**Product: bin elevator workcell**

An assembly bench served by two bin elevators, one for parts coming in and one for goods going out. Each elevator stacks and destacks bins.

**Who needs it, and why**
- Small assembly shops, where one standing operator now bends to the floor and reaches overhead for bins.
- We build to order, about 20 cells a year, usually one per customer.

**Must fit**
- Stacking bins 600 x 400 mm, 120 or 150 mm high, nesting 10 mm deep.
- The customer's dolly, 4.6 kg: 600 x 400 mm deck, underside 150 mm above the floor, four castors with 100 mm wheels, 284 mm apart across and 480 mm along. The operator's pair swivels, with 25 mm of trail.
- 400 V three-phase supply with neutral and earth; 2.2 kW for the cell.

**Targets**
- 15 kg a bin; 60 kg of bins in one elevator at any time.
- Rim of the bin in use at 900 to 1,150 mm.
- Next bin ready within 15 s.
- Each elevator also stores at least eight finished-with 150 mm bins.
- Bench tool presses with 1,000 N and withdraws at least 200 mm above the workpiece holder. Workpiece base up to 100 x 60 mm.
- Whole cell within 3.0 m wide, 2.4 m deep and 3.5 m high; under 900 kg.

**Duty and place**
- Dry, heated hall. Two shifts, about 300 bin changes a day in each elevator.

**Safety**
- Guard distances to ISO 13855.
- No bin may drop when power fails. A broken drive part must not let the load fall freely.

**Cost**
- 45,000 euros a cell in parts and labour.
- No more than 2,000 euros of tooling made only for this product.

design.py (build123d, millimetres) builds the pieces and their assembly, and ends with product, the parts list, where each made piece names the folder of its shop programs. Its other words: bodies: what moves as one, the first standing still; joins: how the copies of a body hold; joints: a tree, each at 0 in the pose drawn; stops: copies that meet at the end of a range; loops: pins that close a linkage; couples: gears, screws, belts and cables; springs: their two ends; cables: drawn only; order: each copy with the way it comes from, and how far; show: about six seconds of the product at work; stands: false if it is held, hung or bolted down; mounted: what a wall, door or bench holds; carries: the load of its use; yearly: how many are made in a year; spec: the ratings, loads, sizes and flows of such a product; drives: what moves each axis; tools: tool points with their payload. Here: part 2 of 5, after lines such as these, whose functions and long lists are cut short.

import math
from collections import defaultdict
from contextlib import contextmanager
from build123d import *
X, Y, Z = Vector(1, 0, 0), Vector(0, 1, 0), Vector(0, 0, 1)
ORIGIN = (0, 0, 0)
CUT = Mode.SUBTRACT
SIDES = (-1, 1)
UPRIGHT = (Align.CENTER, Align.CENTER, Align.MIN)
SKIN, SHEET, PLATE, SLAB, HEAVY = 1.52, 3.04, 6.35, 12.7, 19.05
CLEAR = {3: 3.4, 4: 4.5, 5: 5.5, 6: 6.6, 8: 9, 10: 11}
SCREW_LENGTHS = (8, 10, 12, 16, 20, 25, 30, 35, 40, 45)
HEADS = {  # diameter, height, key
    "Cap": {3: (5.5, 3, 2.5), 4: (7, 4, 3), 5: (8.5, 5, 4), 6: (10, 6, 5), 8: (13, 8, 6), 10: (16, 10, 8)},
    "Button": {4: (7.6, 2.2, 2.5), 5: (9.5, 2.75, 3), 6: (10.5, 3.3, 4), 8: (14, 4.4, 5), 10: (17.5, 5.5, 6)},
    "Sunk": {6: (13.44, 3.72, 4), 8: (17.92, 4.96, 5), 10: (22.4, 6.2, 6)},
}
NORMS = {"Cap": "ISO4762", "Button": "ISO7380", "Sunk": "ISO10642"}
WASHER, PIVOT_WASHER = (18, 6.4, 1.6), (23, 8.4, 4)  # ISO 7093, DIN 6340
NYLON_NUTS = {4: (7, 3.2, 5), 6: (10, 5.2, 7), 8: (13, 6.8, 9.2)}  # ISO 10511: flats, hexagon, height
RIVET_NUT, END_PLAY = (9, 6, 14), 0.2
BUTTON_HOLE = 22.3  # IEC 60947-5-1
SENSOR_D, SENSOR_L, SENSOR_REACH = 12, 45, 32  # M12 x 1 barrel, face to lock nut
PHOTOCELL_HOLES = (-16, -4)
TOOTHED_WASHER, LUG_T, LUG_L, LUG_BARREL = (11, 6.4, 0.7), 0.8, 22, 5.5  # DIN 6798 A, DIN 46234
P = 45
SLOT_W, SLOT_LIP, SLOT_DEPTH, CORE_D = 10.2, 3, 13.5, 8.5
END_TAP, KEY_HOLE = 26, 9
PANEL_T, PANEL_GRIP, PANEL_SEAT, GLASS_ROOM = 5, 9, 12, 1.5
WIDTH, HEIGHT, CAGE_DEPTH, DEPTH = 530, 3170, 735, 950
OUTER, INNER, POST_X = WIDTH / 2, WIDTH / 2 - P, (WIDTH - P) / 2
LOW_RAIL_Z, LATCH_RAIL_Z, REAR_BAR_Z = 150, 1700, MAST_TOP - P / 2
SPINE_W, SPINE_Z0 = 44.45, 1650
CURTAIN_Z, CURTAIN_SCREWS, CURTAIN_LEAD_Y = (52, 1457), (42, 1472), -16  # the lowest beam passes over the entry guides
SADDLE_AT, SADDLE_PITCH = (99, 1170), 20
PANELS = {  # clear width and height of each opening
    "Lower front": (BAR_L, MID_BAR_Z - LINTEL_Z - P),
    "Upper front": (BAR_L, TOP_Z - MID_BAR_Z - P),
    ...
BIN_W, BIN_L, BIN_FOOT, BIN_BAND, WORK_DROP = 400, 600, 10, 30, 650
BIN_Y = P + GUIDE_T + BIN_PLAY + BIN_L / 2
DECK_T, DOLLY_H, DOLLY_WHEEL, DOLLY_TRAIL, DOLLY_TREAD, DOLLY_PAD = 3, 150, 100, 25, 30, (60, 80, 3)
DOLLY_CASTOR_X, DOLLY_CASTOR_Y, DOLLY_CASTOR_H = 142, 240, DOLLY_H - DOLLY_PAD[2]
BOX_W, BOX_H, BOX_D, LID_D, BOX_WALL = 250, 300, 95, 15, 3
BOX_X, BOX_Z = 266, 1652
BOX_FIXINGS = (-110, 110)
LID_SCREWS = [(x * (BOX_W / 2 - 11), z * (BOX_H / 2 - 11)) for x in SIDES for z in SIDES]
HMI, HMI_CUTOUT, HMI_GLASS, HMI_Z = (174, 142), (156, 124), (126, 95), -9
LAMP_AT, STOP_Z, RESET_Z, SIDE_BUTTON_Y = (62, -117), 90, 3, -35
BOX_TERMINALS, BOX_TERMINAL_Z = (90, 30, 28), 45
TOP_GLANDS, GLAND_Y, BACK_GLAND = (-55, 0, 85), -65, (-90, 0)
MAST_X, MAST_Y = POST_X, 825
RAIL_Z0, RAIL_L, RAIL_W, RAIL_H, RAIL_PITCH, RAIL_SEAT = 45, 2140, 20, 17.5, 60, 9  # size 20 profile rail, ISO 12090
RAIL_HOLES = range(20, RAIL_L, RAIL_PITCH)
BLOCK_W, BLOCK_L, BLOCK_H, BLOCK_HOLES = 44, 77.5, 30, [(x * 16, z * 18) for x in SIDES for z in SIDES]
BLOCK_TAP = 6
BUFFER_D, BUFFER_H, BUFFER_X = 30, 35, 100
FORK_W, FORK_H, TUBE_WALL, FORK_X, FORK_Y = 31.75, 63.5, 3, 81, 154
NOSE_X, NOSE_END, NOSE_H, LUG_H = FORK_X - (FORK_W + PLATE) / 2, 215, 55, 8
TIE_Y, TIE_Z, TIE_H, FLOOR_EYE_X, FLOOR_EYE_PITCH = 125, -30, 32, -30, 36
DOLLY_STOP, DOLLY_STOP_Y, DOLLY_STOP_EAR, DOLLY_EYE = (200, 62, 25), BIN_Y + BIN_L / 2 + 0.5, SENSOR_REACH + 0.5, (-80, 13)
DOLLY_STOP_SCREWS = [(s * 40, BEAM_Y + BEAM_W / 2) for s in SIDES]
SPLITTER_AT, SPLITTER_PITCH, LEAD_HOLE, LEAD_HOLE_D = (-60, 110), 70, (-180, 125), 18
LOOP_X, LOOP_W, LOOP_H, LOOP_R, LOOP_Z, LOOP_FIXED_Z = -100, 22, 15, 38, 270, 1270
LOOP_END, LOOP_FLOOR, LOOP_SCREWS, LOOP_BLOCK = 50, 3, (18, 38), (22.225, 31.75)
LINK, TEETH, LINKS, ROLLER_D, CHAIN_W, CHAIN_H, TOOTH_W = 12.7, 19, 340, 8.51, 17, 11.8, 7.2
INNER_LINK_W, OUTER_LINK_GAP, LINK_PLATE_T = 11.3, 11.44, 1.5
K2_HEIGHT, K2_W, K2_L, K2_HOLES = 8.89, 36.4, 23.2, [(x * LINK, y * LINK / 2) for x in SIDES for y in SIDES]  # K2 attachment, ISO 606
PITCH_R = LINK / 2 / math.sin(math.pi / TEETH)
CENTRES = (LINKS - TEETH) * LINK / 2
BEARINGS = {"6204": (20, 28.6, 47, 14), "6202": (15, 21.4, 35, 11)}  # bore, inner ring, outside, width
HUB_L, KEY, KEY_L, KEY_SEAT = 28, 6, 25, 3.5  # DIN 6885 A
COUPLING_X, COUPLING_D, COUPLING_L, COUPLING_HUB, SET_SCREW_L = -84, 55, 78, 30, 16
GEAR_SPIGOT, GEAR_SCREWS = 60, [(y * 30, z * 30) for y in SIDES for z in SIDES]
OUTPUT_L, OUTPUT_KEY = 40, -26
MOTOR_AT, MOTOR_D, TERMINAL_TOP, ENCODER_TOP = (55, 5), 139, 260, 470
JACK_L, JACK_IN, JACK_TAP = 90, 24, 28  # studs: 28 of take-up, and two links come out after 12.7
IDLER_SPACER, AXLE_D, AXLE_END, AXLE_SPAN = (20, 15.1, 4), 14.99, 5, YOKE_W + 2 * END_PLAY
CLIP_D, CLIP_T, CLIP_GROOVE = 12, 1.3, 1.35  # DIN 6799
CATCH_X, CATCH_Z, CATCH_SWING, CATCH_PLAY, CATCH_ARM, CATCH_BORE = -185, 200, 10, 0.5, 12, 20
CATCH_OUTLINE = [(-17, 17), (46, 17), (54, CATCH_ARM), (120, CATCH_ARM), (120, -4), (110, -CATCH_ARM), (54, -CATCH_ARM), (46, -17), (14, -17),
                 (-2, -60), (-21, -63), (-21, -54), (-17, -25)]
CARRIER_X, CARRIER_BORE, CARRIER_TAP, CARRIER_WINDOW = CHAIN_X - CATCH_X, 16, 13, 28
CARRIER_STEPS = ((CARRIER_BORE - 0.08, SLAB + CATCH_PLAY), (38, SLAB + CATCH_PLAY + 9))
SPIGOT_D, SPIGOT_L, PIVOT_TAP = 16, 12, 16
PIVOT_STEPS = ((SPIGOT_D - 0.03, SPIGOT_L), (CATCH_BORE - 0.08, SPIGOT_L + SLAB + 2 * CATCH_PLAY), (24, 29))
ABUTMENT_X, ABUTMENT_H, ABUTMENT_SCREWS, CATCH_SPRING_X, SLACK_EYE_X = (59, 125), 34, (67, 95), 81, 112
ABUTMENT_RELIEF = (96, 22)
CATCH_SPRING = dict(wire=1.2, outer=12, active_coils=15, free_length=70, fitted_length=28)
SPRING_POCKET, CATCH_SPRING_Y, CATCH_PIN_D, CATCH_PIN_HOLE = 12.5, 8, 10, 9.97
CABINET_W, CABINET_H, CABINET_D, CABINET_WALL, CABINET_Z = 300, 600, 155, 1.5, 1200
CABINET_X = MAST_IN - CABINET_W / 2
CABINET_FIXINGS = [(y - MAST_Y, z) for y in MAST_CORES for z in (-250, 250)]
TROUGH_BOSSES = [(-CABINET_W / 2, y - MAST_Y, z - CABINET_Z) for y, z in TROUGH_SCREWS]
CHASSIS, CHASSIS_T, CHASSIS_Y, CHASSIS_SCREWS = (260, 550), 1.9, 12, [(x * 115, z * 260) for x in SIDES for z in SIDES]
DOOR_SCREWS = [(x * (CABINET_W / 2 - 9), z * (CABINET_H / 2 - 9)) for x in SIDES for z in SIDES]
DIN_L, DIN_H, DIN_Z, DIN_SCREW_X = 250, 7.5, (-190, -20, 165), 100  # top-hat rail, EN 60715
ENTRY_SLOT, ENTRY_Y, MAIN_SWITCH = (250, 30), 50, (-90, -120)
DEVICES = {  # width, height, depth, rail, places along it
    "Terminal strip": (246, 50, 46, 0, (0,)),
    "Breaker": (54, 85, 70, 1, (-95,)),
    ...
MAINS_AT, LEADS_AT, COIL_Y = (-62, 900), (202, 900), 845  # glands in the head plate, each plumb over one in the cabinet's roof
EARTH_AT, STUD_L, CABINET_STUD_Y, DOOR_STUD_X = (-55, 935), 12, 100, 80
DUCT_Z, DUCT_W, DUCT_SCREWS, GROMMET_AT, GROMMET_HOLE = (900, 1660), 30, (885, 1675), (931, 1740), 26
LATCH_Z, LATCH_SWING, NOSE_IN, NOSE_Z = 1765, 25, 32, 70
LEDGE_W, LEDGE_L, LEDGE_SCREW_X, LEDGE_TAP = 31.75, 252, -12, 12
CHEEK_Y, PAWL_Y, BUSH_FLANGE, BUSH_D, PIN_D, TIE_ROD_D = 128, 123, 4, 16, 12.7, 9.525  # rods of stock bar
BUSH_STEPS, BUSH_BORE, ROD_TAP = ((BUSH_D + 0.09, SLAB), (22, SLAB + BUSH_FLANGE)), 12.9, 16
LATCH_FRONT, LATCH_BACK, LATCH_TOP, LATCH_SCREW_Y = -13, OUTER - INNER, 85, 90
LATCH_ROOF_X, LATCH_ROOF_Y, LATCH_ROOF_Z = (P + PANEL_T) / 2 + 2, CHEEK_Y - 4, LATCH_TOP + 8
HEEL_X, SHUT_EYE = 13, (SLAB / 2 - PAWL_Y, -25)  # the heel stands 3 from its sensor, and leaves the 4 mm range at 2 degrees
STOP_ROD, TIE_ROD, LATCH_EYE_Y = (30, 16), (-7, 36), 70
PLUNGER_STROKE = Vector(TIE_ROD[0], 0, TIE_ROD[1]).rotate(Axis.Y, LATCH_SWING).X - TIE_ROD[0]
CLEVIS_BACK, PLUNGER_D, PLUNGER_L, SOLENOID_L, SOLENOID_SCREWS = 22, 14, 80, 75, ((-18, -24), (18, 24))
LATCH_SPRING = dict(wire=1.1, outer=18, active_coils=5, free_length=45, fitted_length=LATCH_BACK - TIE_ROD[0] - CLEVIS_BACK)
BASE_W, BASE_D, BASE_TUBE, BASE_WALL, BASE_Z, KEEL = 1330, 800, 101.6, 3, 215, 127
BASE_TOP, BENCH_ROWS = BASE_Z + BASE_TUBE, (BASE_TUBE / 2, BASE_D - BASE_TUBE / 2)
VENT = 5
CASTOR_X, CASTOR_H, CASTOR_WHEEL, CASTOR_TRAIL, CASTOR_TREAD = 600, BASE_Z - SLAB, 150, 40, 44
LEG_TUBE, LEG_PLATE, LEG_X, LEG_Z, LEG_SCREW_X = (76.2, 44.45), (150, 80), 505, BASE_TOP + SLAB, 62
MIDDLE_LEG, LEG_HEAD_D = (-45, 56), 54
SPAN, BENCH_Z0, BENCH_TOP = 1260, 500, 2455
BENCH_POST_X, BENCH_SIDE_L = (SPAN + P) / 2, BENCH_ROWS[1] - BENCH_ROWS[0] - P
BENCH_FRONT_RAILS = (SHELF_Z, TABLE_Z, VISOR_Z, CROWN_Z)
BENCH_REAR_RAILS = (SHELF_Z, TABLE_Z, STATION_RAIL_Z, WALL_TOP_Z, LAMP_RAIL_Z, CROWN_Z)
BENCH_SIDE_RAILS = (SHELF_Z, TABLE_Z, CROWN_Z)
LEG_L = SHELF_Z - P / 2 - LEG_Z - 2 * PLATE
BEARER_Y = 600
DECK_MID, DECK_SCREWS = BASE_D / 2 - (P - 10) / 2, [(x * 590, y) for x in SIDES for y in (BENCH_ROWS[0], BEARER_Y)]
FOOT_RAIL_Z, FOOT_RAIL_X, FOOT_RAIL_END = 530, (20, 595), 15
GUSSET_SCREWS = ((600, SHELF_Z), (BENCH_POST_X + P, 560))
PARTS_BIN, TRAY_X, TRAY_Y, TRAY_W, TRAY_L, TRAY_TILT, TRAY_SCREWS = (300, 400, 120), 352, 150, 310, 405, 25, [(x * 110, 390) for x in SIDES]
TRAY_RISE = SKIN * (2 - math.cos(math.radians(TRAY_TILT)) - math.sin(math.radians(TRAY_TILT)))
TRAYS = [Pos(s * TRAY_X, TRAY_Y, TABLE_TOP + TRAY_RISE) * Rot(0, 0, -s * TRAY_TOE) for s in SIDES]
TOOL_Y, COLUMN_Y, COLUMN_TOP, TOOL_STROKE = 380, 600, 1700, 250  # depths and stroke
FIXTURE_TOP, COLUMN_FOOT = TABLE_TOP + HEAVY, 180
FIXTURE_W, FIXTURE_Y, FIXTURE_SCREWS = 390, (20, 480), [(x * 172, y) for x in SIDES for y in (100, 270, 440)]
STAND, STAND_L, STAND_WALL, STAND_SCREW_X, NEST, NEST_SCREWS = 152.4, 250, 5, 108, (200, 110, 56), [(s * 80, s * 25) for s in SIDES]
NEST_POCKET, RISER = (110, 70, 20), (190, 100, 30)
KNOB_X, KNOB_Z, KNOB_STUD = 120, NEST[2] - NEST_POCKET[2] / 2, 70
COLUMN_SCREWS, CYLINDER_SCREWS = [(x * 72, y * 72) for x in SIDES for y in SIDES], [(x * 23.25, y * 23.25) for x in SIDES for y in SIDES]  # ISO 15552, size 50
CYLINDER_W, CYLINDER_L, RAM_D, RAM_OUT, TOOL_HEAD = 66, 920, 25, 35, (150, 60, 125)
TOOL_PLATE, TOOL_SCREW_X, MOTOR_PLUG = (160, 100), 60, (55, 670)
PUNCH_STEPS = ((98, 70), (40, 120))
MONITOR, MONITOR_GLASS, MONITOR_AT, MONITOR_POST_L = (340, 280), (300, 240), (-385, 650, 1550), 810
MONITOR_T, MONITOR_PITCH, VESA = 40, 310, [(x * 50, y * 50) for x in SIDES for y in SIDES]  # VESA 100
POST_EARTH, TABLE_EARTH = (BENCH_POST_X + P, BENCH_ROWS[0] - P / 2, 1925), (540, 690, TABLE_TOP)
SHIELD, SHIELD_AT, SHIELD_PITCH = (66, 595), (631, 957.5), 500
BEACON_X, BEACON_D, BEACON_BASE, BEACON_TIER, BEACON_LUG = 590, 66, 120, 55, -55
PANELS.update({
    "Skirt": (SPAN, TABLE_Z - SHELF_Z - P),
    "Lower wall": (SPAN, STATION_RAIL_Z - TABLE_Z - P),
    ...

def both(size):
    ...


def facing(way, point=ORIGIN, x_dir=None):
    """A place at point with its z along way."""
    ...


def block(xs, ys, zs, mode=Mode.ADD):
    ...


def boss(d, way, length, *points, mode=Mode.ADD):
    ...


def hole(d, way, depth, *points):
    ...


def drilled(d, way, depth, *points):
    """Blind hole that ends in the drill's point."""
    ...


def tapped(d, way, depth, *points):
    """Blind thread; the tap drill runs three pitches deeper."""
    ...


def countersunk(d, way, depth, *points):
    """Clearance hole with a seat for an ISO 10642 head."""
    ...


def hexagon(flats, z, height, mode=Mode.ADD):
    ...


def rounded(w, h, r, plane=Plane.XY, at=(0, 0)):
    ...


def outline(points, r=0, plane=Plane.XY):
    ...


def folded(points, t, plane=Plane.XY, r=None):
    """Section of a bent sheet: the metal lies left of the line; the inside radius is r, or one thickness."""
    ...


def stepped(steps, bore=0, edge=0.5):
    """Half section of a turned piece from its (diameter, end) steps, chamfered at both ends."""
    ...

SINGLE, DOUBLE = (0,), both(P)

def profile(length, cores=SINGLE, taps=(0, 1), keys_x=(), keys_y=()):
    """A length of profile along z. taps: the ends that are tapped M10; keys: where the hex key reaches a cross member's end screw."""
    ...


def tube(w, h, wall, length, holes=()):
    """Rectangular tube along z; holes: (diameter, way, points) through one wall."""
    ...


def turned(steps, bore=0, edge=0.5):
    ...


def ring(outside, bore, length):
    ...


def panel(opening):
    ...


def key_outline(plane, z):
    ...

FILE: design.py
def make_fork_nose():
    # a blade that leaves the swivel castors their full circle; its lug draws the deck home and keeps it on the forks
    lug = BIN_Y - BIN_L / 2 - 1
    tip = lug - 9
    with BuildPart() as part:
        extrude(outline([(tip, -35), (TIE_Y - 10, -NOSE_H), (NOSE_END, -NOSE_H), (NOSE_END, 0), (lug, 0), (lug, LUG_H / 2), (lug - 4, LUG_H), (tip, LUG_H)], 1),
                PLATE / 2, both=True)
    return part.part


def make_fork_tie():
    with BuildPart() as part:
        Box(2 * NOSE_X - PLATE, TIE_H, PLATE, align=UPRIGHT)
        hole(CLEAR[4], Z, PLATE, *[(FLOOR_EYE_X + x, 0, 0) for x in both(FLOOR_EYE_PITCH)])
        hole(8, Z, PLATE, (FLOOR_EYE_X, 0, 0))
    return part.part


def make_dolly_stop():
    """Two ears meet the deck; the rear guide passes between them. Its sensor sees the deck both on the floor and on the forks."""
    w, d, h = DOLLY_STOP
    notch = SPINE_W / 2 + 8
    half = [(notch, DOLLY_STOP_EAR), (notch, 0), (w / 2, 0), (w / 2, DOLLY_STOP_EAR), (56, DOLLY_STOP_EAR), (56, d)]
    with BuildPart() as part:
        extrude(outline(half + [(-x, y) for x, y in half[::-1]], 6), h)
        hole(CLEAR[6], Z, h, *[(x, y - DOLLY_STOP_Y, 0) for x, y in DOLLY_STOP_SCREWS])
        hole(SENSOR_D, Y, DOLLY_STOP_EAR, (DOLLY_EYE[0], 0, DOLLY_EYE[1]))
    return part.part


def make_catch_lever():
    """The chain holds its long arm up; when the chain goes slack, the spring throws its nose into the rack."""
    with BuildPart() as part:
        extrude(outline(CATCH_OUTLINE, 2), -SLAB)
        hole(CATCH_BORE, -Z, SLAB, ORIGIN)
        hole(CARRIER_BORE, -Z, SLAB, (CARRIER_X, 0, 0))
    return part.part


def make_chain_carrier():
    """The chain's K2 link is screwed to its flange; its trunnion turns in the catch lever, so that the chain stays straight."""
    flange, end = (z for _, z in CARRIER_STEPS)
    with BuildPart() as part:
        revolve(stepped(CARRIER_STEPS), Axis.Z)
        tapped(6, Z, CARRIER_TAP, ORIGIN)
        hole(4, -Z, end - flange, *[(x, y, end) for x, y in K2_HOLES])
    return part.part


def make_catch_pivot():
    """Its spigot takes the shock of a fall into the carriage plate."""
    with BuildPart() as part:
        revolve(stepped(PIVOT_STEPS), Axis.Z)
        tapped(8, Z, PIVOT_TAP, ORIGIN)
    return part.part


def make_catch_abutment():
    """Takes the chain's pull from the catch lever; holds its spring and the slack-chain sensor, whose tip stands free of the metal."""
    (near, far), (heel, rise) = ABUTMENT_X, ABUTMENT_RELIEF
    with BuildPart() as part:
        extrude(outline([(near, 0), (heel, 0), (far, rise), (far, ABUTMENT_H), (near, ABUTMENT_H)], 1), -HEAVY)
        hole(CLEAR[6], -Z, HEAVY, *[(x, ABUTMENT_H / 2, 0) for x in ABUTMENT_SCREWS])
        drilled(SPRING_POCKET, Y, CATCH_SPRING["fitted_length"] - 0.1, (CATCH_SPRING_X, 0, -CATCH_SPRING_Y))
        hole(SENSOR_D, Y, ABUTMENT_H, (SLACK_EYE_X, 0, -HEAVY / 2))
    return part.part


def coil(spring):
    with BuildPart() as part:
        boss(spring["outer"], Z, spring["fitted_length"], ORIGIN)
        hole(spring["outer"] - 2 * spring["wire"], Z, spring["fitted_length"], ORIGIN)
    return part.part


def make_catch_spring():
    return coil(CATCH_SPRING)


# ================================================================ latch
def make_latch_housing():
    """Its roof closes the gap to the side panel against fingers."""
    out, back, sole = CHEEK_Y + SHEET, LATCH_BACK + SHEET, LATCH_RAIL_Z + P / 2 - LATCH_Z
    with BuildPart() as part:
        extrude(folded([(LATCH_FRONT, -out), (back, -out), (back, out), (LATCH_FRONT, out)], SHEET, Plane.XY.offset(sole)), LATCH_TOP - sole)
        extrude(folded([(back, LATCH_TOP), (back, LATCH_ROOF_Z), (LATCH_ROOF_X, LATCH_ROOF_Z)], SHEET, Plane.XZ), LATCH_ROOF_Y, both=True)
        block((LATCH_BACK, back), both(2 * LATCH_SCREW_Y + 40), (sole - 42, sole))
        hole(CLEAR[6], Y, 2 * out, (0, -out, 0), (STOP_ROD[0], -out, STOP_ROD[1]))
        hole(CLEAR[8], X, SHEET, *[(LATCH_BACK, s * LATCH_SCREW_Y, LATCH_RAIL_Z - LATCH_Z) for s in SIDES])
        hole(CLEAR[5], X, SHEET, *[(LATCH_BACK, y, TIE_ROD[1] + z) for y, z in SOLENOID_SCREWS])
        hole(PLUNGER_D + 1, X, SHEET, (LATCH_BACK, 0, TIE_ROD[1]))
        hole(SENSOR_D, X, SHEET, (LATCH_BACK, LATCH_EYE_Y, TIE_ROD[1]), (LATCH_BACK, *SHUT_EYE))
    return part.part


def make_pawl():
    """A bin's rim rests on the ledge and presses the tail up against the stop rod; a rising rim cams it aside. A sensor sees the heel when it is shut."""
    tail, seat, heel = STOP_ROD[1] - PIN_D / 2, NOSE_Z - PLATE, SHUT_EYE[1] - 9
    with BuildPart() as part:
        extrude(outline([(3, heel), (HEEL_X, heel), (HEEL_X, -10), (37, -3), (37, tail), (12, tail), (6, seat), (-NOSE_IN, seat), (-NOSE_IN, seat - 5),
                         (-17, 34), (-13, 10), (-12, -7)], 2), SLAB / 2, both=True)
        hole(BUSH_D, Z, SLAB, (0, 0, -SLAB / 2))
        hole(CLEAR[6], Z, SLAB, (*TIE_ROD, -SLAB / 2))
        tapped(6, -Y, LEDGE_TAP, (LEDGE_SCREW_X, seat, 0))
    return part.part


def make_latch_ledge():
    """Lies across both pawls, and spreads their 300 N along the bin's flange."""
    with BuildPart() as part:
        block((-NOSE_IN, LEDGE_W - NOSE_IN), (-PLATE, 0), both(LEDGE_L))
        countersunk(6, -Y, PLATE, *[(LEDGE_SCREW_X, 0, z) for z in both(2 * PAWL_Y - SLAB)])
    return part.part


def make_pawl_bush():
    return turned(BUSH_STEPS, BUSH_BORE, 0.3)


def tapped_rod(d, length):
    with BuildPart() as part:
        revolve(stepped([(d, length)]), Axis.Z)
        tapped(6, Z, ROD_TAP, ORIGIN)
        tapped(6, -Z, ROD_TAP, (0, 0, length))
    return part.part


def make_latch_pin():
    return tapped_rod(PIN_D, 2 * CHEEK_Y)


def make_tie_rod():
    return tapped_rod(TIE_ROD_D, 2 * (PAWL_Y - SLAB))


def make_clevis():
    slot = TIE_ROD_D + 0.3
    with BuildPart() as part:
        extrude(outline([(-11, -9), (CLEVIS_BACK, -9), (CLEVIS_BACK, 15), (-11, 15)], 1.5), SLAB / 2, both=True)
        with BuildSketch():
            with Locations((0, -8)):
                SlotCenterToCenter(20, slot, rotation=90)
        extrude(amount=SLAB / 2, both=True, mode=CUT)
        hole(6, -X, CLEVIS_BACK, (CLEVIS_BACK, 0, 0))
    return part.part


def make_latch_spring():
    return coil(LATCH_SPRING)


# ================================================================ bench
def make_base_beam():
    return tube(BASE_TUBE, BASE_TUBE, BASE_WALL, BASE_W, [(VENT, Y, [(0, -BASE_TUBE / 2, BASE_W / 4)])])


def make_base_tie():
    length = BASE_D - 2 * BASE_TUBE
    return tube(BASE_TUBE, BASE_TUBE, BASE_WALL, length, [(VENT, Y, [(0, -BASE_TUBE / 2, length / 2)])])


def make_keel():
    return tube(KEEL, KEEL, BASE_WALL, BASE_D, [(VENT, Y, [(0, -KEEL / 2, BASE_D / 2)])])


def flat(w, h, t, *holes):
    """Rectangular plate; holes: (diameter, points)."""
    with BuildPart() as part:
        extrude(rounded(w, h, 4), t)
        for d, points in holes:
            hole(d, Z, t, *[(x, y, 0) for x, y in points])
    return part.part


def make_keel_cap():
    return flat(KEEL - 4, KEEL - 4, SHEET)


def make_beam_cap():
    return flat(BASE_TUBE - 4, BASE_TUBE - 4, SHEET)


def make_castor_pad():
    return flat(120, 80, SLAB, (12, [(0, 0)]))


def make_leg():
    return tube(*LEG_TUBE, TUBE_WALL, LEG_L)


def make_leg_pad():
    return flat(*LEG_PLATE, SLAB, (8, [(s * LEG_SCREW_X, 0) for s in SIDES]))


def make_leg_plate():
    return flat(*LEG_PLATE, PLATE, (CLEAR[8], [(k * LEG_SCREW_X, 0) for k in (-1, 0, 1)]))


def make_leg_head():
    return flat(LEG_PLATE[0], LEG_HEAD_D, PLATE, (CLEAR[8], [(s * LEG_SCREW_X, BENCH_ROWS[0] - MIDDLE_LEG[1]) for s in SIDES]))


def bench_post(cores, rails):
    return profile(BENCH_TOP - BENCH_Z0, cores, (), [z - BENCH_Z0 for z in rails], [z - BENCH_Z0 for z in BENCH_SIDE_RAILS])


def make_bench_front_post():
    return bench_post(DOUBLE, BENCH_FRONT_RAILS)


def make_bench_rear_post():
    return bench_post(SINGLE, BENCH_REAR_RAILS)


def make_bench_rail():
    return profile(SPAN)


def make_visor_rail():
    return profile(SPAN, keys_y=[SPAN / 2])


def make_visor_mullion():
    return profile(PANELS["Visor"][1])


def make_bench_side_rail():
    return profile(BENCH_SIDE_L, keys_x=[BEARER_Y - BENCH_ROWS[0] - P / 2])


def make_foot_rail():
    return profile(FOOT_RAIL_X[1] - FOOT_RAIL_X[0] + 2 * FOOT_RAIL_END, taps=())


def make_hanger():
    return flat(58, 240, SHEET, (CLEAR[8], [(0, 100 - 40 * k) for k in range(6)]))


def make_gusset():
    with BuildPart() as part:
        extrude(outline([(582, BENCH_Z0), (725, BENCH_Z0), (725, 655), (640, 655), (582, 628)], 5), SHEET)
        hole(CLEAR[8], Z, SHEET, *[(x, z, 0) for x, z in GUSSET_SCREWS], (FOOT_RAIL_X[1], FOOT_RAIL_Z, 0))
    return part.part


def deck(t, *holes):
    """Lies on the front rail and the bearer; holes are given from the bench's front."""
    return flat(SPAN - 4, BENCH_SIDE_L + P + 10, t, *[(d, [(x, y - DECK_MID) for x, y in points]) for d, points in holes])


def make_shelf():
    return deck(SHEET, (CLEAR[8], DECK_SCREWS))


def make_table_top():
    return deck(PLATE, (CLEAR[8], DECK_SCREWS + FIXTURE_SCREWS), (CLEAR[10], [MONITOR_AT[:2]]),
                (6, [tuple((tray * Pos(*p)).position)[:2] for tray in TRAYS for p in TRAY_SCREWS] + [TABLE_EARTH[:2]]))


def make_skirt_panel():
    return panel("Skirt")


def make_lower_wall_panel():
    return panel("Lower wall")


def make_upper_wall_panel():
    return panel("Upper wall")


def make_visor_panel():
    return panel("Visor")


def make_bench_side_panel():
    # closes the press's side
    return panel("Bench side")


def make_bench_post_cover():
    """Shields the light curtain from bins and workpieces."""
    return flat(*SHIELD, SHEET, (CLEAR[6], [(BENCH_POST_X - SHIELD_AT[0], z) for z in both(SHIELD_PITCH)]))


def make_bin_tray():
    """Tilts a parts bin toward the operator; its origin is the inside of the front fold."""
    c, s = math.cos(math.radians(TRAY_TILT)), math.sin(math.radians(TRAY_TILT))
    foot = SKIN - TRAY_RISE
    line = [(TRAY_L * c + 40, foot), (TRAY_L * c, foot), (TRAY_L * c, TRAY_L * s), (0, 0), (-35 * s, 35 * c)]
    with BuildPart() as part:
        extrude(folded(line, SKIN, Plane.YZ), TRAY_W / 2, both=True)
        hole(CLEAR[6], -Z, SKIN, *[(x, y, foot) for x, y in TRAY_SCREWS])
    return part.part


def make_fixture_plate():
    """Its tongue carries the column, so that the press force stays out of the table."""
    front, back = FIXTURE_Y
    half = [(FIXTURE_W / 2, front), (FIXTURE_W / 2, back), (COLUMN_FOOT / 2, back), (COLUMN_FOOT / 2, COLUMN_Y + COLUMN_FOOT / 2)]
    with BuildPart() as part:
        extrude(outline(half + [(-x, y) for x, y in half[::-1]], 10), HEAVY)
        hole(CLEAR[8], Z, HEAVY, *[(x, y, 0) for x, y in FIXTURE_SCREWS])
        hole(8, Z, HEAVY, *[(s * STAND_SCREW_X, TOOL_Y, 0) for s in SIDES], *[(x, COLUMN_Y + y, 0) for x, y in COLUMN_SCREWS])
    return part.part


def make_fixture_stand():
    return tube(STAND, STAND, STAND_WALL, STAND_L, [(CLEAR[8], Y, [(0, -STAND / 2, STAND_L / 2 + s * STAND_SCREW_X) for s in SIDES]),
                                                    (14, -Y, [(0, STAND / 2, STAND_L / 2 + s * STAND_SCREW_X) for s in SIDES]),
                                                    (CLEAR[6], -Y, [(y, STAND / 2, STAND_L / 2 + x) for x, y in NEST_SCREWS])])


def make_nest():
    w, d, h = NEST
    with BuildPart() as part:
        extrude(rounded(w, d, 6), h)
        extrude(rounded(*NEST_POCKET[:2], 10, Plane.XY.offset(h)), -NEST_POCKET[2], mode=CUT)  # for the workpiece
        hole(CLEAR[6], Z, h, *[(x, y, 0) for x, y in NEST_SCREWS])
        hole(8, X, w, (-w / 2, 0, KNOB_Z))
    return part.part


def make_nest_riser():
    return flat(*RISER, (CLEAR[6], NEST_SCREWS))


def make_column():
    return tube(BASE_TUBE, BASE_TUBE, BASE_WALL, COLUMN_TOP - FIXTURE_TOP - SLAB)


def make_column_foot():
    return flat(COLUMN_FOOT, COLUMN_FOOT, SLAB, (CLEAR[8], COLUMN_SCREWS + [(0, 0)]))


def make_column_head():
    reach = COLUMN_Y - TOOL_Y
    with BuildPart() as part:
        extrude(rounded(130, reach + 120, 10, at=(0, reach / 2 + 5)), SLAB)
        hole(40.5, Z, SLAB, ORIGIN)
        hole(CLEAR[8], Z, SLAB, *[(x, y, 0) for x, y in CYLINDER_SCREWS])
    return part.part


def make_column_rib():
    with BuildPart() as part:
        extrude(outline([(10, 0), (125, 0), (125, -15), (15, -200), (0, -200), (0, -10)]), PLATE / 2, both=True)
    return part.part


def make_tool_head():
    """y is the height, down from the ram's shoulder."""
    w, d, h = TOOL_HEAD
    with BuildPart() as part:
        extrude(outline([(-w / 2, -h), (w / 2, -h), (w / 2, -12), (w / 2 - 12, 0), (12 - w / 2, 0), (-w / 2, -12)], 2), d / 2, both=True)
        tapped(16, -Y, 30, ORIGIN)
        tapped(8, Y, 20, *[(s * TOOL_SCREW_X, -h, 0) for s in SIDES])
    return part.part


def make_tool_plate():
    with BuildPart() as part:
        extrude(rounded(*TOOL_PLATE, 6), SLAB)
        hole(CLEAR[8], Z, SLAB, *[(s * TOOL_SCREW_X, 0, 0) for s in SIDES])
        countersunk(10, -Z, SLAB, (0, 0, SLAB))
    return part.part


def make_punch():
    with BuildPart() as part:
        revolve(stepped(PUNCH_STEPS, edge=1), Axis.Z)
        tapped(10, Z, END_TAP, ORIGIN)
    return part.part


def make_monitor_post():
    return profile(MONITOR_POST_L, taps=(0,))


def make_monitor_plate():
    return flat(120, 340, SHEET, (CLEAR[4], VESA), (CLEAR[8], [(0, z) for z in both(MONITOR_PITCH)]))


# ================================================================ bought parts
def make_screw(kind, d, length):
    head, high, key = HEADS[kind][d]
    r, rim = d / 2, head / 2
    crown = {"Cap": [(r, 0), (rim, 0), (rim, 0.9 * high), (0.9 * rim, high), (0, high)],
             "Button": [(r, 0), (rim, 0), (rim, 0.15 * high), (0.9 * rim, 0.4 * high), (0.46 * rim, high), (0, high)],
             "Sunk": [(r, -high), (rim, 0), (0, 0)]}[kind]
    with BuildPart() as part:
        revolve(outline([(0, -length), (r - 0.5, -length), (r, 0.5 - length), *crown], plane=Plane.XZ), Axis.Z)
        hexagon(key, crown[-1][1], -0.55 * high, CUT)
    return part.part


def make_jack_screw():
    with BuildPart() as part:
        boss(10, -Z, JACK_L, ORIGIN)
    return part.part


def make_star_knob():
    with BuildPart() as part:
        boss(18, Z, 12, ORIGIN)
        with BuildSketch(Plane.XY.offset(12)):
            Circle(25)
            with PolarLocations(28, 7):
                Circle(8, mode=CUT)
        extrude(amount=18)
        boss(8, -Z, KNOB_STUD, ORIGIN)
    return part.part


def make_earth_lug():
    with BuildPart() as part:
        boss(12, Z, LUG_T, ORIGIN)
        block((0, LUG_L), both(LUG_BARREL), (0, LUG_T))
        boss(LUG_BARREL, -X, 10, (LUG_L, 0, (LUG_BARREL + LUG_T) / 2))
        hole(TOOTHED_WASHER[1], Z, LUG_T, ORIGIN)
    return part.part


def make_set_screw():
    with BuildPart() as part:
        boss(6, -Z, SET_SCREW_L, ORIGIN)
        chamfer(part.edges().sort_by(Axis.Z)[0], 0.6)
        hexagon(3, 0, -3.9, CUT)
    return part.part


def make_slot_nut(d):
    with BuildPart() as part:
        block(both(20), both(19), (-SLOT_LIP - 6, -SLOT_LIP))
        block(both(20), both(SLOT_W - 0.4), (-SLOT_LIP, -1))
        hole(d, -Z, SLOT_DEPTH, ORIGIN)
    return part.part


def make_nut(d, flats, height):
    with BuildPart() as part:
        hexagon(flats, 0, height)
        hole(d, Z, height, ORIGIN)
    return part.part


def make_nylon_nut(d):
    flats, hexagon_h, height = NYLON_NUTS[d]
    with BuildPart() as part:
        hexagon(flats, 0, hexagon_h)
        boss(0.9 * flats, Z, height, ORIGIN)
        hole(d, Z, height, ORIGIN)
    return part.part


def make_clip():
    with BuildPart() as part:
        boss(23, Z, CLIP_T, ORIGIN)
        hole(CLIP_D, Z, CLIP_T, ORIGIN)
        block((0, 12), both(10), (0, CLIP_T), CUT)
    return part.part


def make_key():
    with BuildPart() as part:
        extrude(key_outline(Plane.YZ, 0), KEY)
    return part.part


def make_bearing_ring(size, outer):
    bore, race, outside, width = BEARINGS[size]
    return ring(outside, race + 0.6, width) if outer else ring(race, bore, width)


def make_gasket(opening):
    """U strip that pinches a panel's edge and fills the slot; x runs into the slot."""
    length = both(PANELS[opening][1] + 2 * SLOT_DEPTH - END_PLAY)
    with BuildPart() as part:
        block((0, PANEL_GRIP + 4.5), length, both(SLOT_W))
        block((0, PANEL_GRIP), length, both(PANEL_T - 1.4), CUT)
    return part.part


def make_rail():
    with BuildPart() as part:
        half = [(RAIL_W / 2, 0), (RAIL_W / 2, -5), (7.5, -7.5), (7.5, -10), (RAIL_W / 2, -12.5), (RAIL_W / 2, -16), (8.5, -RAIL_H)]
        extrude(outline(half + [(-x, y) for x, y in half[::-1]]), RAIL_L)
        hole(6, -Y, RAIL_H, *[(0, 0, z) for z in RAIL_HOLES])
        hole(9.5, -Y, RAIL_H, *[(0, -RAIL_SEAT, z) for z in RAIL_HOLES])
    return part.part


def make_runner_block():
    with BuildPart() as part:
        half = [(BLOCK_W / 2, -BLOCK_H), (BLOCK_W / 2, -4.6), (10.5, -4.6), (7.56, -7.6), (7.56, -9.98), (10.05, -12.47), (10.05, -RAIL_H - 0.05)]
        extrude(outline(half + [(-x, y) for x, y in half[::-1]]), BLOCK_L / 2, both=True)
        hole(5, Y, BLOCK_TAP, *[(x, -BLOCK_H, z) for x, z in BLOCK_HOLES])
    return part.part


def make_buffer():
    with BuildPart() as part:
        boss(BUFFER_D, Z, BUFFER_H, ORIGIN)
        fillet(part.edges().sort_by(Axis.Z)[-1], 4)
        boss(8, -Z, 10, ORIGIN)
    return part.part


def sprocket_teeth():
    with BuildSketch() as section:
        Circle(PITCH_R + 2.4)
        with PolarLocations(PITCH_R, TEETH):
            Circle(ROLLER_D / 2 + 0.05, mode=CUT)
            Polygon((-1.8, -3.8), (4, -6.4), (4, 6.4), (-1.8, 3.8), align=None, mode=CUT)
    return section.sketch


def keyed_bore(d, z0, z1):
    hole(d, Z, z1 - z0, (0, 0, z0))
    block((0, d / 2 + 2.8), both(KEY), (z0, z1), CUT)


def make_drive_sprocket():
    with BuildPart() as part:
        extrude(sprocket_teeth(), TOOTH_W / 2, both=True)
        boss(52, Z, HUB_L, (0, 0, -TOOTH_W / 2))
        keyed_bore(20, -TOOTH_W / 2, HUB_L)
    return part.part


def make_idler_sprocket():
    _, _, seat, width = BEARINGS["6202"]
    web = IDLER_SPACER[2] / 2
    with BuildPart() as part:
        extrude(sprocket_teeth(), TOOTH_W / 2, both=True)
        Cylinder(24, 2 * (web + width))
        Cylinder(15.5, 2 * web, mode=CUT)
        for s in SIDES:
            hole(seat - 0.02, Z * s, width, (0, 0, s * web))
    return part.part


def make_chain():
    # the inner links' envelope, with the room between their plates in which the teeth run
    with BuildPart() as part:
        for radius, width, mode in ((PITCH_R + CHAIN_H / 2, INNER_LINK_W, Mode.ADD), (PITCH_R - CHAIN_H / 2, INNER_LINK_W, CUT), (PITCH_R + 2.4, 7.75, CUT)):
            with BuildSketch():
                with Locations((0, CENTRES / 2)):
                    SlotCenterToCenter(CENTRES, 2 * radius, rotation=90)
            extrude(amount=width / 2, both=True, mode=mode)
    return part.part


def make_carrier_link():
    # one bent outer plate of the chain's K2 link, from the pitch line; of its two pins only the riveted ends are drawn
    side = OUTER_LINK_GAP / 2
    with BuildPart() as part:
        extrude(folded([(K2_W / 2, K2_HEIGHT), (side, K2_HEIGHT), (side, -CHAIN_H / 2)], LINK_PLATE_T, Plane.XZ), K2_L / 2, both=True)
        boss(4.45, X, (CHAIN_W - INNER_LINK_W) / 2, *[(INNER_LINK_W / 2, y, 0) for y in both(LINK)])
        hole(4.3, -Z, LINK_PLATE_T, *[(x, y, K2_HEIGHT) for x, y in K2_HOLES if x > 0])
    return part.part


def make_coupling():
    # two hubs and their spider as one piece, with one set screw
    with BuildPart() as part:
        revolve(stepped([(COUPLING_D, COUPLING_HUB), (COUPLING_D - 2, COUPLING_L - COUPLING_HUB), (COUPLING_D, COUPLING_L)], 18), Axis.Z)
        keyed_bore(19, 0, COUPLING_HUB)
        hole(6, Y, COUPLING_D / 2, (0, 0, COUPLING_HUB / 2))
        keyed_bore(20, COUPLING_L - COUPLING_HUB, COUPLING_L)
    return part.part


def make_gearmotor():
    """Right-angle gearbox, finned motor, brake under the fan cowl, encoder and terminal box; x = 0 is the mounting face."""
    x, y = MOTOR_AT
    with BuildPart() as part:
        extrude(rounded(116, 136, 16, Plane.YZ, (y, 6)), 2 * x)
        boss(GEAR_SPIGOT, -X, 3, ORIGIN)
        boss(120, Z, 20, (x, y, 74))
        with BuildSketch(Plane.XY.offset(94)):
            with Locations(MOTOR_AT):
                Circle(58)
                with PolarLocations(62, 20):
                    Rectangle(14, 3)
        extrude(amount=190)
        boss(MOTOR_D, Z, 140, (x, y, 284))
        chamfer(part.edges().sort_by(Axis.Z)[-1], 12)
        boss(58, Z, ENCODER_TOP - 424, (x, y, 424))
        extrude(rounded(90, 100, 8, Plane.YZ.offset(x + 50), (y, TERMINAL_TOP - 50)), 65)
        hole(20.1, X, 100, (-3, 0, 0))
        hole(40.2, X, 60.2, (19.9, 0, 0))
        hole(8, X, 16, *[(0, v, w) for v, w in GEAR_SCREWS])
    return part.part


def make_gearmotor_shaft():
    with BuildPart() as part:
        boss(20, Z, OUTPUT_L + 95, (0, 0, -OUTPUT_L))
        boss(40, Z, 60, (0, 0, 20))
        extrude(key_outline(Plane.YZ.offset(10 - KEY_SEAT), OUTPUT_KEY), KEY, mode=CUT)
    return part.part


def make_solenoid():
    seat = PLUNGER_L - LATCH_SPRING["fitted_length"] - SHEET
    with BuildPart() as part:
        extrude(rounded(56, 70, 5), SOLENOID_L)
        hole(PLUNGER_D + 0.1, Z, seat, ORIGIN)
        hole(PLUNGER_D + 4.2, Z, PLUNGER_STROKE + 10.2, (0, 0, seat - 10.2))
        hole(5, Z, 12, *[(y, z, 0) for y, z in SOLENOID_SCREWS])
    return part.part


def make_plunger():
    with BuildPart() as part:
        boss(PLUNGER_D, Z, PLUNGER_L, ORIGIN)
        boss(PLUNGER_D + 4, -Z, 10, (0, 0, PLUNGER_L))
        boss(6, -Z, 12, ORIGIN)
    return part.part


def make_proximity_sensor():
    """With its lock nut on z = 0; it looks along -z."""
    with BuildPart() as part:
        boss(SENSOR_D, Z, SENSOR_L, (0, 0, -SENSOR_REACH))
        hexagon(17, 0, 4)
    return part.part


def make_photocell():
    with BuildPart() as part:
        extrude(rounded(16, 44, 2), 9)
        boss(10, Z, 1, (0, 13, 9))
        hole(3, Z, 8, *[(0, y, 0) for y in PHOTOCELL_HOLES])
    return part.part


def make_floor_sensor():
    with BuildPart() as part:
        extrude(rounded(55, 42, 4), 30)
        boss(16, -Y, 3, (0, -21, 15))
        hole(4, Z, 8, *[(x, 0, 0) for x in both(FLOOR_EYE_PITCH)])
    return part.part


def make_splitter():
    with BuildPart() as part:
        extrude(rounded(30, SPLITTER_PITCH + 16, 4), 14)
        hole(CLEAR[4], Z, 14, *[(0, y, 0) for y in both(SPLITTER_PITCH)])
    return part.part

def make_energy_chain_end():
    with BuildPart() as part:
        block(both(LOOP_W), (0, LOOP_END), (0, LOOP_FLOOR))
        block(both(LOOP_W), (0, LOOP_END / 2), (0, LOOP_H))
        block(both(LOOP_W - 6), (0, LOOP_END), (LOOP_FLOOR, LOOP_H), CUT)
        hole(CLEAR[4], Z, LOOP_FLOOR, *[(0, y, 0) for y in LOOP_SCREWS])
    return part.part


def make_light_curtain(zs, screws):
    with BuildPart() as part:
        extrude(rounded(26, 26, 3, Plane.XY.offset(zs[0]), (0, -13)), zs[1] - zs[0])
        block(both(20), (-2, 0), (screws[0] - 10, screws[1] + 10))
        hole(CLEAR[6], -Y, 2, *[(0, 0, z) for z in screws])
    return part.part


def make_control_box(hand):
    with BuildPart() as part:
        extrude(rounded(BOX_W, BOX_H, 6, Plane.XZ), BOX_D)
        extrude(rounded(BOX_W - 2 * BOX_WALL, BOX_H - 2 * BOX_WALL, 3, Plane.XZ.offset(BOX_WALL)), BOX_D, mode=CUT)
        boss(18, -Y, BOX_D, *[(x, 0, z) for x, z in LID_SCREWS])
        hole(4, Y, 14, *[(x, -BOX_D, z) for x, z in LID_SCREWS])
        hole(CLEAR[8], -Y, BOX_WALL, *[(hand * (POST_X - BOX_X), 0, z) for z in BOX_FIXINGS])
        hole(16, -Z, BOX_WALL, *[(hand * x, GLAND_Y, BOX_H / 2) for x in TOP_GLANDS])
        hole(16, -Y, BOX_WALL, (hand * BACK_GLAND[0], 0, BACK_GLAND[1]))
        hole(16, Z, BOX_WALL, (hand * (POST_X - BOX_X), CURTAIN_LEAD_Y, -BOX_H / 2))
        hole(BUTTON_HOLE, X * -hand, BOX_WALL, *[(hand * BOX_W / 2, SIDE_BUTTON_Y, z) for z in (STOP_Z, RESET_Z)])
    return part.part


def make_box_lid():
    with BuildPart() as part:
        extrude(rounded(BOX_W, BOX_H, 6), LID_D)
        chamfer(part.edges().group_by(Axis.Z)[-1], 2)
        extrude(rounded(BOX_W - 2 * BOX_WALL, BOX_H - 2 * BOX_WALL, 3), LID_D - BOX_WALL, mode=CUT)
        boss(18, Z, LID_D - BOX_WALL, *[(x, y, 0) for x, y in LID_SCREWS])
        hole(CLEAR[4], Z, LID_D, *[(x, y, 0) for x, y in LID_SCREWS])
        hole(8, -Z, 4, *[(x, y, LID_D) for x, y in LID_SCREWS])
        extrude(rounded(*HMI_CUTOUT, 2, at=(0, HMI_Z)), LID_D, mode=CUT)
        hole(BUTTON_HOLE, Z, LID_D, (*LAMP_AT, 0))
    return part.part


def make_touch_panel():
    with BuildPart() as part:
        extrude(rounded(*HMI, 5), 6)
        chamfer(part.edges().group_by(Axis.Z)[-1], 2)
        extrude(rounded(*HMI_CUTOUT, 2), -42)
        block(both(HMI_CUTOUT[0] + 1.2), both(40), (-BOX_WALL - 4, -BOX_WALL))
        block(both(HMI_GLASS[0]), both(HMI_GLASS[1]), (4, 6), CUT)
    return part.part


def make_glass(w, h):
    with BuildPart() as part:
        Box(w - 2 * GLASS_ROOM, h - 2 * GLASS_ROOM, 1.5, align=UPRIGHT)
    return part.part


def make_button(head, height):
    with BuildPart() as part:
        boss(30, Z, 6, ORIGIN)
        boss(22, Z, height + 40, (0, 0, -40))
        boss(head, -Z, height / 2, (0, 0, height))
        fillet(part.edges().sort_by(Axis.Z)[-1], height / 5)
    return part.part


def make_knob(d, height):
    with BuildPart() as part:
        boss(d, Z, height, ORIGIN)
        chamfer(part.edges().sort_by(Axis.Z)[-1], 2)
    return part.part


def make_main_switch():
    with BuildPart() as part:
        extrude(rounded(64, 64, 6), 6)
        extrude(rounded(14, 50, 4, Plane.XY.offset(6)), 20)
        boss(22, -Z, 40, ORIGIN)
    return part.part


def make_gland():
    with BuildPart() as part:
        revolve(outline([(0, -8), (8, -8), (8, 0), (7.6, 0), (7.6, 5.5), (10.6, 5.5), (10.6, 19), (7.6, 25), (0, 25)], plane=Plane.XZ), Axis.Z)
        hexagon(19, 0, 3.5)
        hole(10, Z, 33, (0, 0, -8))
    return part.part


def make_grommet(d, wall, bore):
    return turned([(d + 3, 2), (d, 2 + wall), (d + 3, 4 + wall)], bore)


def make_cable_saddle():
    with BuildPart() as part:
        extrude(rounded(14, SADDLE_PITCH + 12, 2), 20)
        hole(4, Z, 10, *[(0, y, 0) for y in both(SADDLE_PITCH)])
        hole(6, Y, 40, (0, -20, 14))
    return part.part


def make_cable_duct():
    with BuildPart() as part:
        block(both(DUCT_W), (0, DUCT_W), DUCT_Z)
        block(both(DUCT_W - 3), (1.5, DUCT_W - 1.5), DUCT_Z, CUT)
        block(both(DUCT_W), (0, 1.5), (DUCT_SCREWS[0] - 10, DUCT_SCREWS[1] + 10))
        hole(CLEAR[6], Y, 1.5, *[(0, 0, z) for z in DUCT_SCREWS])
    return part.part


def make_cabinet():
    wall = CABINET_WALL
    with BuildPart() as part:
        block(both(CABINET_W), (0, CABINET_D), both(CABINET_H))
        block(both(CABINET_W - 2 * wall), (wall, CABINET_D), both(CABINET_H - 2 * wall), CUT)
        boss(14, Y, CHASSIS_Y, *[(x, 0, z) for x, z in CHASSIS_SCREWS])
        hole(6, -Y, 10, *[(x, CHASSIS_Y, z) for x, z in CHASSIS_SCREWS])
        boss(17, -Y, 12, *[(x, CABINET_D, z) for x, z in DOOR_SCREWS])
        hole(6, -Y, 12, *[(x, CABINET_D, z) for x, z in DOOR_SCREWS])
        hole(CLEAR[8], -X, wall, *[(CABINET_W / 2, y, z) for y, z in CABINET_FIXINGS])
        hole(16.2, -Z, wall, *[(x - CABINET_X, y - MAST_Y, CABINET_H / 2) for x, y in (MAINS_AT, LEADS_AT)])
        boss(6, -X, STUD_L, (CABINET_W / 2, CABINET_STUD_Y, DIN_Z[0]))  # earth stud
        boss(14, X, 9, *TROUGH_BOSSES)
        hole(6, X, 9, *TROUGH_BOSSES)
        extrude(rounded(ENTRY_SLOT[0] + 6, ENTRY_SLOT[1] + 6, 6, Plane.XY.offset(-CABINET_H / 2), (0, ENTRY_Y)), wall, mode=CUT)
    return part.part


def make_cabinet_door():
    with BuildPart() as part:
        block(both(CABINET_W), (0, CABINET_WALL), both(CABINET_H))
        hole(CLEAR[6], Y, CABINET_WALL, *[(x, 0, z) for x, z in DOOR_SCREWS])
        boss(6, -Y, STUD_L, (DOOR_STUD_X, 0, DIN_Z[0]))  # earth stud
        hole(BUTTON_HOLE, Y, CABINET_WALL, (MAIN_SWITCH[0], 0, MAIN_SWITCH[1]))
        with BuildSketch(Plane.XZ):
            with Locations((0, 220)):
                with GridLocations(0, 12, 1, 5):
                    SlotOverall(160, 5)
        extrude(amount=-CABINET_WALL, mode=CUT)
    return part.part


def make_cable_entry():
    w, d = ENTRY_SLOT
    with BuildPart() as part:
        extrude(rounded(w + 6, d + 6, 6), CABINET_WALL)
        for z in (-3, CABINET_WALL):
            extrude(rounded(w + 9, d + 9, 7, Plane.XY.offset(z)), 3)
        extrude(rounded(w, d, 3), 6, both=True, mode=CUT)
    return part.part


def make_mounting_plate():
    return flat(*CHASSIS, CHASSIS_T, (CLEAR[6], CHASSIS_SCREWS), (CLEAR[4], [(s * DIN_SCREW_X, z) for s in SIDES for z in DIN_Z]))


def make_din_rail():
    half = [(13.5, 0), (13.5, DIN_H - 1), (17.5, DIN_H - 1), (17.5, DIN_H), (12.5, DIN_H), (12.5, 1)]
    with BuildPart() as part:
        extrude(outline([(y, z) for z, y in half + [(-z, y) for z, y in half[::-1]]], plane=Plane.YZ), DIN_L / 2, both=True)
        hole(CLEAR[4], Y, 1, *[(s * DIN_SCREW_X, 0, 0) for s in SIDES])
    return part.part


def make_device(name):
    """Rail-mounted unit with its terminal shoulders; y = 0 is the face of the rail."""
    w, h, d = DEVICES[name][:3]
    with BuildPart() as part:
        block(both(w), (-4, 0.7 * d), both(h))
        block(both(w), (0, d), both(0.6 * h))
        block(both(w), (-1, 0), both(35), CUT)
        block(both(w), (-4, 0), both(33.6), CUT)
    return part.part


def make_wall_unit(w, h, d, lugs, glass=None):
    """Closed housing with fixing lugs at its back; glass: width, height and place of a screen."""
    with BuildPart() as part:
        extrude(rounded(w, h, 6), d)
        chamfer(part.edges().group_by(Axis.Z)[-1], 3)
        for lug in lugs:
            extrude(rounded(28, 28, 3, at=lug), 2)
            hole(CLEAR[6], Z, 2, (*lug, 0))
        if glass:
            extrude(rounded(glass[0] + 50, glass[1] + 50, 5, Plane.XY.offset(d), (0, glass[2])), 4)
            block(both(glass[0]), (glass[2] - glass[1] / 2, glass[2] + glass[1] / 2), (d + 2, d + 4), CUT)
    return part.part


def make_box_terminals():
    with BuildPart() as part:
        Box(*BOX_TERMINALS, align=UPRIGHT)
    return part.part


def make_press_cylinder():
    with BuildPart() as part:
        extrude(rounded(CYLINDER_W, CYLINDER_W, 9), CYLINDER_L)
        boss(40, -Z, 4, ORIGIN)
        boss(24, -X, MOTOR_PLUG[0] + 10, (0, 0, MOTOR_PLUG[1]))
        hole(8, -X, 10, (-MOTOR_PLUG[0], 0, MOTOR_PLUG[1]))
        hole(RAM_D + 0.1, Z, 60, (0, 0, -4))
        hole(50.1, Z, TOOL_STROKE + 40, (0, 0, 50))
        hole(8, Z, 16, *[(x, y, 0) for x, y in CYLINDER_SCREWS])
    return part.part


def make_press_ram():
    with BuildPart() as part:
        boss(RAM_D, Z, RAM_OUT + 50 + TOOL_STROKE, (0, 0, -RAM_OUT))
        boss(50, Z, 40, (0, 0, 50 + TOOL_STROKE))
        boss(16, -Z, 26, (0, 0, -RAM_OUT))
    return part.part


def make_monitor():
    with BuildPart() as part:
        extrude(rounded(*MONITOR, 6), MONITOR_T)
        chamfer(part.edges().group_by(Axis.Z)[0], 5)
        block(both(MONITOR_GLASS[0]), both(MONITOR_GLASS[1]), (MONITOR_T - 2, MONITOR_T), CUT)
        hole(4, Z, 11, *[(x, y, 0) for x, y in VESA])
    return part.part


def make_beacon_base():
    with BuildPart() as part:
        extrude(rounded(110, 40, 6, at=(-20, 0)), 2)
        boss(BEACON_D, Z, BEACON_BASE, ORIGIN)
        hole(CLEAR[6], Z, 2, (BEACON_LUG, 0, 0))
    return part.part


def make_bin(w, length, h):
    """Straight-walled stacking bin: double rim, sole flange, corner ribs, grips, and a bevelled foot that drops into the bin below."""
    with BuildPart() as part:
        extrude(rounded(w - 37, length - 37, 6), BIN_FOOT)
        chamfer(part.edges().group_by(Axis.Z)[0], 3)
        extrude(rounded(w - 28, length - 28, 8, Plane.XY.offset(BIN_FOOT)), h - BIN_FOOT)
        for z in (BIN_FOOT, h - BIN_BAND, h - 4):
            extrude(rounded(w, length, 12, Plane.XY.offset(z)), 4)
        for s in SIDES:
            for inset in (25, 60):
                block((s * (w / 2 - inset), s * (w / 2 - inset - 3)), both(length - 2), (BIN_FOOT, h))
                block(both(w - 2), (s * (length / 2 - inset), s * (length / 2 - inset - 3)), (BIN_FOOT, h))
            grip = [(-65, h - BIN_BAND), (-50, h - BIN_BAND - 9), (50, h - BIN_BAND - 9), (65, h - BIN_BAND)]
            extrude(outline(grip, plane=Plane.XZ.offset(s * (length / 2 - 2.5))), 1.5, both=True)
        extrude(rounded(w - 33, length - 33, 6, Plane.XY.offset(BIN_FOOT + 4)), h, mode=CUT)
        extrude(rounded(w - 42, length - 42, 4, Plane.XY.offset(3)), h, mode=CUT)
    return part.part


def make_dolly_deck():
    with BuildPart() as part:
        extrude(rounded(BIN_W, BIN_L, 12), DECK_T + BIN_FOOT - 1)
        for pad in GridLocations(2 * DOLLY_CASTOR_X, 2 * DOLLY_CASTOR_Y, 2, 2):
            extrude(rounded(*DOLLY_PAD[:2], 6, at=pad), -DOLLY_PAD[2])
        extrude(rounded(BIN_W - 35, BIN_L - 35, 6, Plane.XY.offset(DECK_T)), BIN_FOOT, mode=CUT)
        extrude(rounded(300, 340, 30), DECK_T, mode=CUT)
    return part.part


def castor_horns(height, wheel, trail, tread):
    axle = wheel / 2 - height
    extrude(outline([(-32, -14), (32, -14), (trail + 14, axle - 12), (trail - 14, axle - 12)], 4, Plane.YZ), tread / 2 + 6, both=True)
    block(both(tread + 4), both(4 * wheel), (-height, -20), CUT)
    boss(60, -Z, 15, ORIGIN)
    boss(12, X, tread + 20, (-tread / 2 - 10, trail, axle))


def make_dolly_castor():
    """The swivelling part, with its wire foot guard."""
    with BuildPart() as part:
        castor_horns(DOLLY_CASTOR_H, DOLLY_WHEEL, DOLLY_TRAIL, DOLLY_TREAD)
        block(both(74), (-42, -37), (12 - DOLLY_CASTOR_H, -2))
        block(both(64), (-42, -37), (17 - DOLLY_CASTOR_H, -7), CUT)
        block(both(24), (-37, -20), (-7, -2))
    return part.part


def make_dolly_fixed_castor():
    # the leading pair
    with BuildPart() as part:
        castor_horns(DOLLY_CASTOR_H, DOLLY_WHEEL, 0, DOLLY_TREAD)
    return part.part


def make_bench_castor():
    with BuildPart() as part:
        castor_horns(CASTOR_H, CASTOR_WHEEL, CASTOR_TRAIL, CASTOR_TREAD)
        boss(12, Z, 12, ORIGIN)
    return part.part


def make_wheel(d, tread):
    half = [(6, tread / 2 + 2), (14, tread / 2 + 2), (16, 6), (d / 2 - 16, 6), (d / 2 - 14, tread / 2), (d / 2 - 4, tread / 2), (d / 2, tread / 2 - 5)]
    with BuildPart() as part:
        revolve(outline(half + [(r, -z) for r, z in half[::-1]], plane=Plane.XZ), Axis.Z)
    return part.part


# ================================================================ placing the copies
PLACES, BODIES, FASTENERS = defaultdict(list), defaultdict(list, frame=[]), {}
ORDER, JOINS, JOINTS, STOPS, LOOPS, COUPLES, SPRINGS, DRIVES, TOOLS, CARRIES, CABLES, MOUNTED = ([] for _ in range(12))


class Station:
    """Places copies in a frame of its own, and notes the order in which they go together."""

    def __init__(self, name, x, y, turn):
        self.name, self.frame, self.steps, self.body = name, Pos(x, y) * Rot(0, 0, turn), ORDER, None
        self.profiles = []

    def point(self, *p):
        return list((self.frame * Pos(*p)).position)

    def way(self, v):
        return list(Vector(self.point(v)) - self.frame.position)

    def copy(self, piece, place):
        PLACES[piece].append(self.frame * place)
        name = f"{piece}-{len(PLACES[piece])}"
        if self.body:
            BODIES[self.body].append(name)
        return name

    def unit(self, *parts, way=Z, travel=50):
        names = [self.copy(*part) for part in parts]
        self.steps.append({"put": names, "from": self.way(way), "travel": travel})
        return names

    def put(self, piece, *places, way=Z, travel=50):
        names = self.unit(*[(piece, place) for place in places], way=way, travel=travel)
        return names if len(names) > 1 else names[0]

    def by_way_of(self, *moves):
        """Gives the last step several straight moves, from its place outward."""
        self.steps[-1] = {"put": self.steps[-1]["put"], "path": [self.way(move) for move in moves]}

    @contextmanager
    def group(self, name, way=Z, travel=50):
        """What is built aside and then put in as one."""
        outer, self.steps = self.steps, []
        yield
        outer += [{"group": f"{self.name} {name}", "steps": self.steps}, {"put": [f"@{self.name} {name}"], "from": self.way(way), "travel": travel}]
        self.steps = outer

    @contextmanager
    def on(self, body=None, at=Pos()):
        kept = self.body, self.frame
        self.body, self.frame = f"{self.name} {body}" if body else self.body, self.frame * at
        yield self.body
        self.body, self.frame = kept

    def screws(self, kind, d, length, way, *points):
        piece = f"{kind} screw M{d}x{length}"
        FASTENERS[piece] = {"bought": f"{NORMS[kind]} M{d}x{length}"}
        return self.put(piece, *[facing(way, p) for p in points], way=way, travel=length + 2)

    def nuts(self, d, way, *points):
        FASTENERS[f"Nylon nut M{d}"] = {"bought": f"ISO10511 M{d}"}
        return self.put(f"Nylon nut M{d}", *[facing(way, p) for p in points], way=way, travel=20)

    def slot_screws(self, d, grip, way, *points, kind="Button", washers=False):
        """Screws through grip into slot nuts; the points lie on a profile's face. The nuts are loaded before the profile goes in."""
        for p in points:
            spot = Vector(self.point(p))
            plane, _, _, step = next(m for m in reversed(self.profiles) if self.touches(spot, *m[:3]))
            step["put"].append(self.copy(f"Slot nut M{d}", self.frame.inverse() * facing(Vector(self.way(way)), spot, plane.z_dir)))
        if washers:
            self.put("Washer", *[facing(way, Vector(p) + way * grip) for p in points], way=way, travel=10)
            grip += WASHER[2]
        length = next(n for n in SCREW_LENGTHS if n - grip > 8.3)
        return self.screws(kind, d, length, way, *[Vector(p) + way * grip for p in points])

    @staticmethod
    def touches(spot, plane, width, length):
        p = plane.to_local_coords(spot)
        return abs(p.X) < width / 2 + 0.1 and abs(p.Y) < P / 2 + 0.1 and 0 < p.Z < length

    def load_nuts(self, width, length):
        """The step at which nuts are slid into the slots of a profile that stands here."""
        self.steps.append({"put": [], "from": self.way(Z), "travel": length})
        self.profiles.append((Plane(self.frame), width, length, self.steps[-1]))

    def member(self, piece, place, length, ends=(0, 1), width=P, way=Z, travel=50):
        """A profile with its slot nuts and its end screws, whose heads slide down the slots of its neighbours."""
        with self.group(f"{piece.lower()} {len(PLACES[piece]) + 1}", way, travel), self.on(at=place):
            name = self.put(piece, Pos())
            self.load_nuts(width, length)
            for end in ends:
                self.screws("Button", 10, 25, Z if end else -Z, (0, 0, length + SLOT_LIP if end else -SLOT_LIP))
        return name

    def glazing(self, opening, place, way=Z, travel=50):
        with self.group(f"{opening.lower()} panel {len(PLACES[opening + ' panel']) + 1}", way, travel), self.on(at=place):
            name = self.put(f"{opening} panel", Pos())
            for s in SIDES:
                join("clamp", self.put(f"{opening} gasket", Pos(s * PANELS[opening][0] / 2) * Rot(0, 90 - 90 * s), way=X * s, travel=15), name)
        return name

    def joint(self, name, kind, on, moves, at, axis, **words):
        JOINTS.append({"name": f"{self.name} {name}", "type": kind, "on": on, "moves": moves, "at": self.point(at), "axis": self.way(axis), **words})
        return JOINTS[-1]["name"]

    def cable(self, d, *corners, finish="black rubber"):
        """A run of straights, bent at four diameters where there is room."""
        line = [Vector(p) for p in corners]
        through = []
        for k, (a, b) in enumerate(zip(line, line[1:])):
            way, bends = (b - a).normalized(), (k > 0, k < len(line) - 2)
            r = min(4 * d + 2, ((b - a).length - 1) / max(sum(bends), 1))
            through += [[self.body or "frame", self.point(p), self.way(way)] for p in (a + way * r * bends[0], b - way * r * bends[1])]
        CABLES.append({"d": d, "finish": finish, "through": through})


def upright(way, *point):
    """A place with its z along a level way and its y up."""
    return facing(way, point, Z.cross(way))


def filled(steps):
    """The steps without the nut-loading steps of profiles that take no nuts."""
    return [{**step, "steps": filled(step["steps"])} if "group" in step else step for step in steps if step.get("put") != []]


def drop(z):
    """How far a piece slides down a tower post's slot to the height z."""
    return HEIGHT + 15 - z


def half_turn(side):
    return Rot(0, 0, 90 - 90 * side)


def join(kind, a, *others):
    JOINS.extend([a, b, kind] for b in others)


def bearing(t, size, place, way, inner_body, outer_body):
    with t.on(inner_body):
        inner = t.copy(f"Bearing {size} inner", place)
    with t.on(outer_body):
        outer = t.copy(f"Bearing {size} outer", place)
    t.steps.append({"put": [inner, outer], "from": t.way(way), "travel": 70})
    return inner, outer
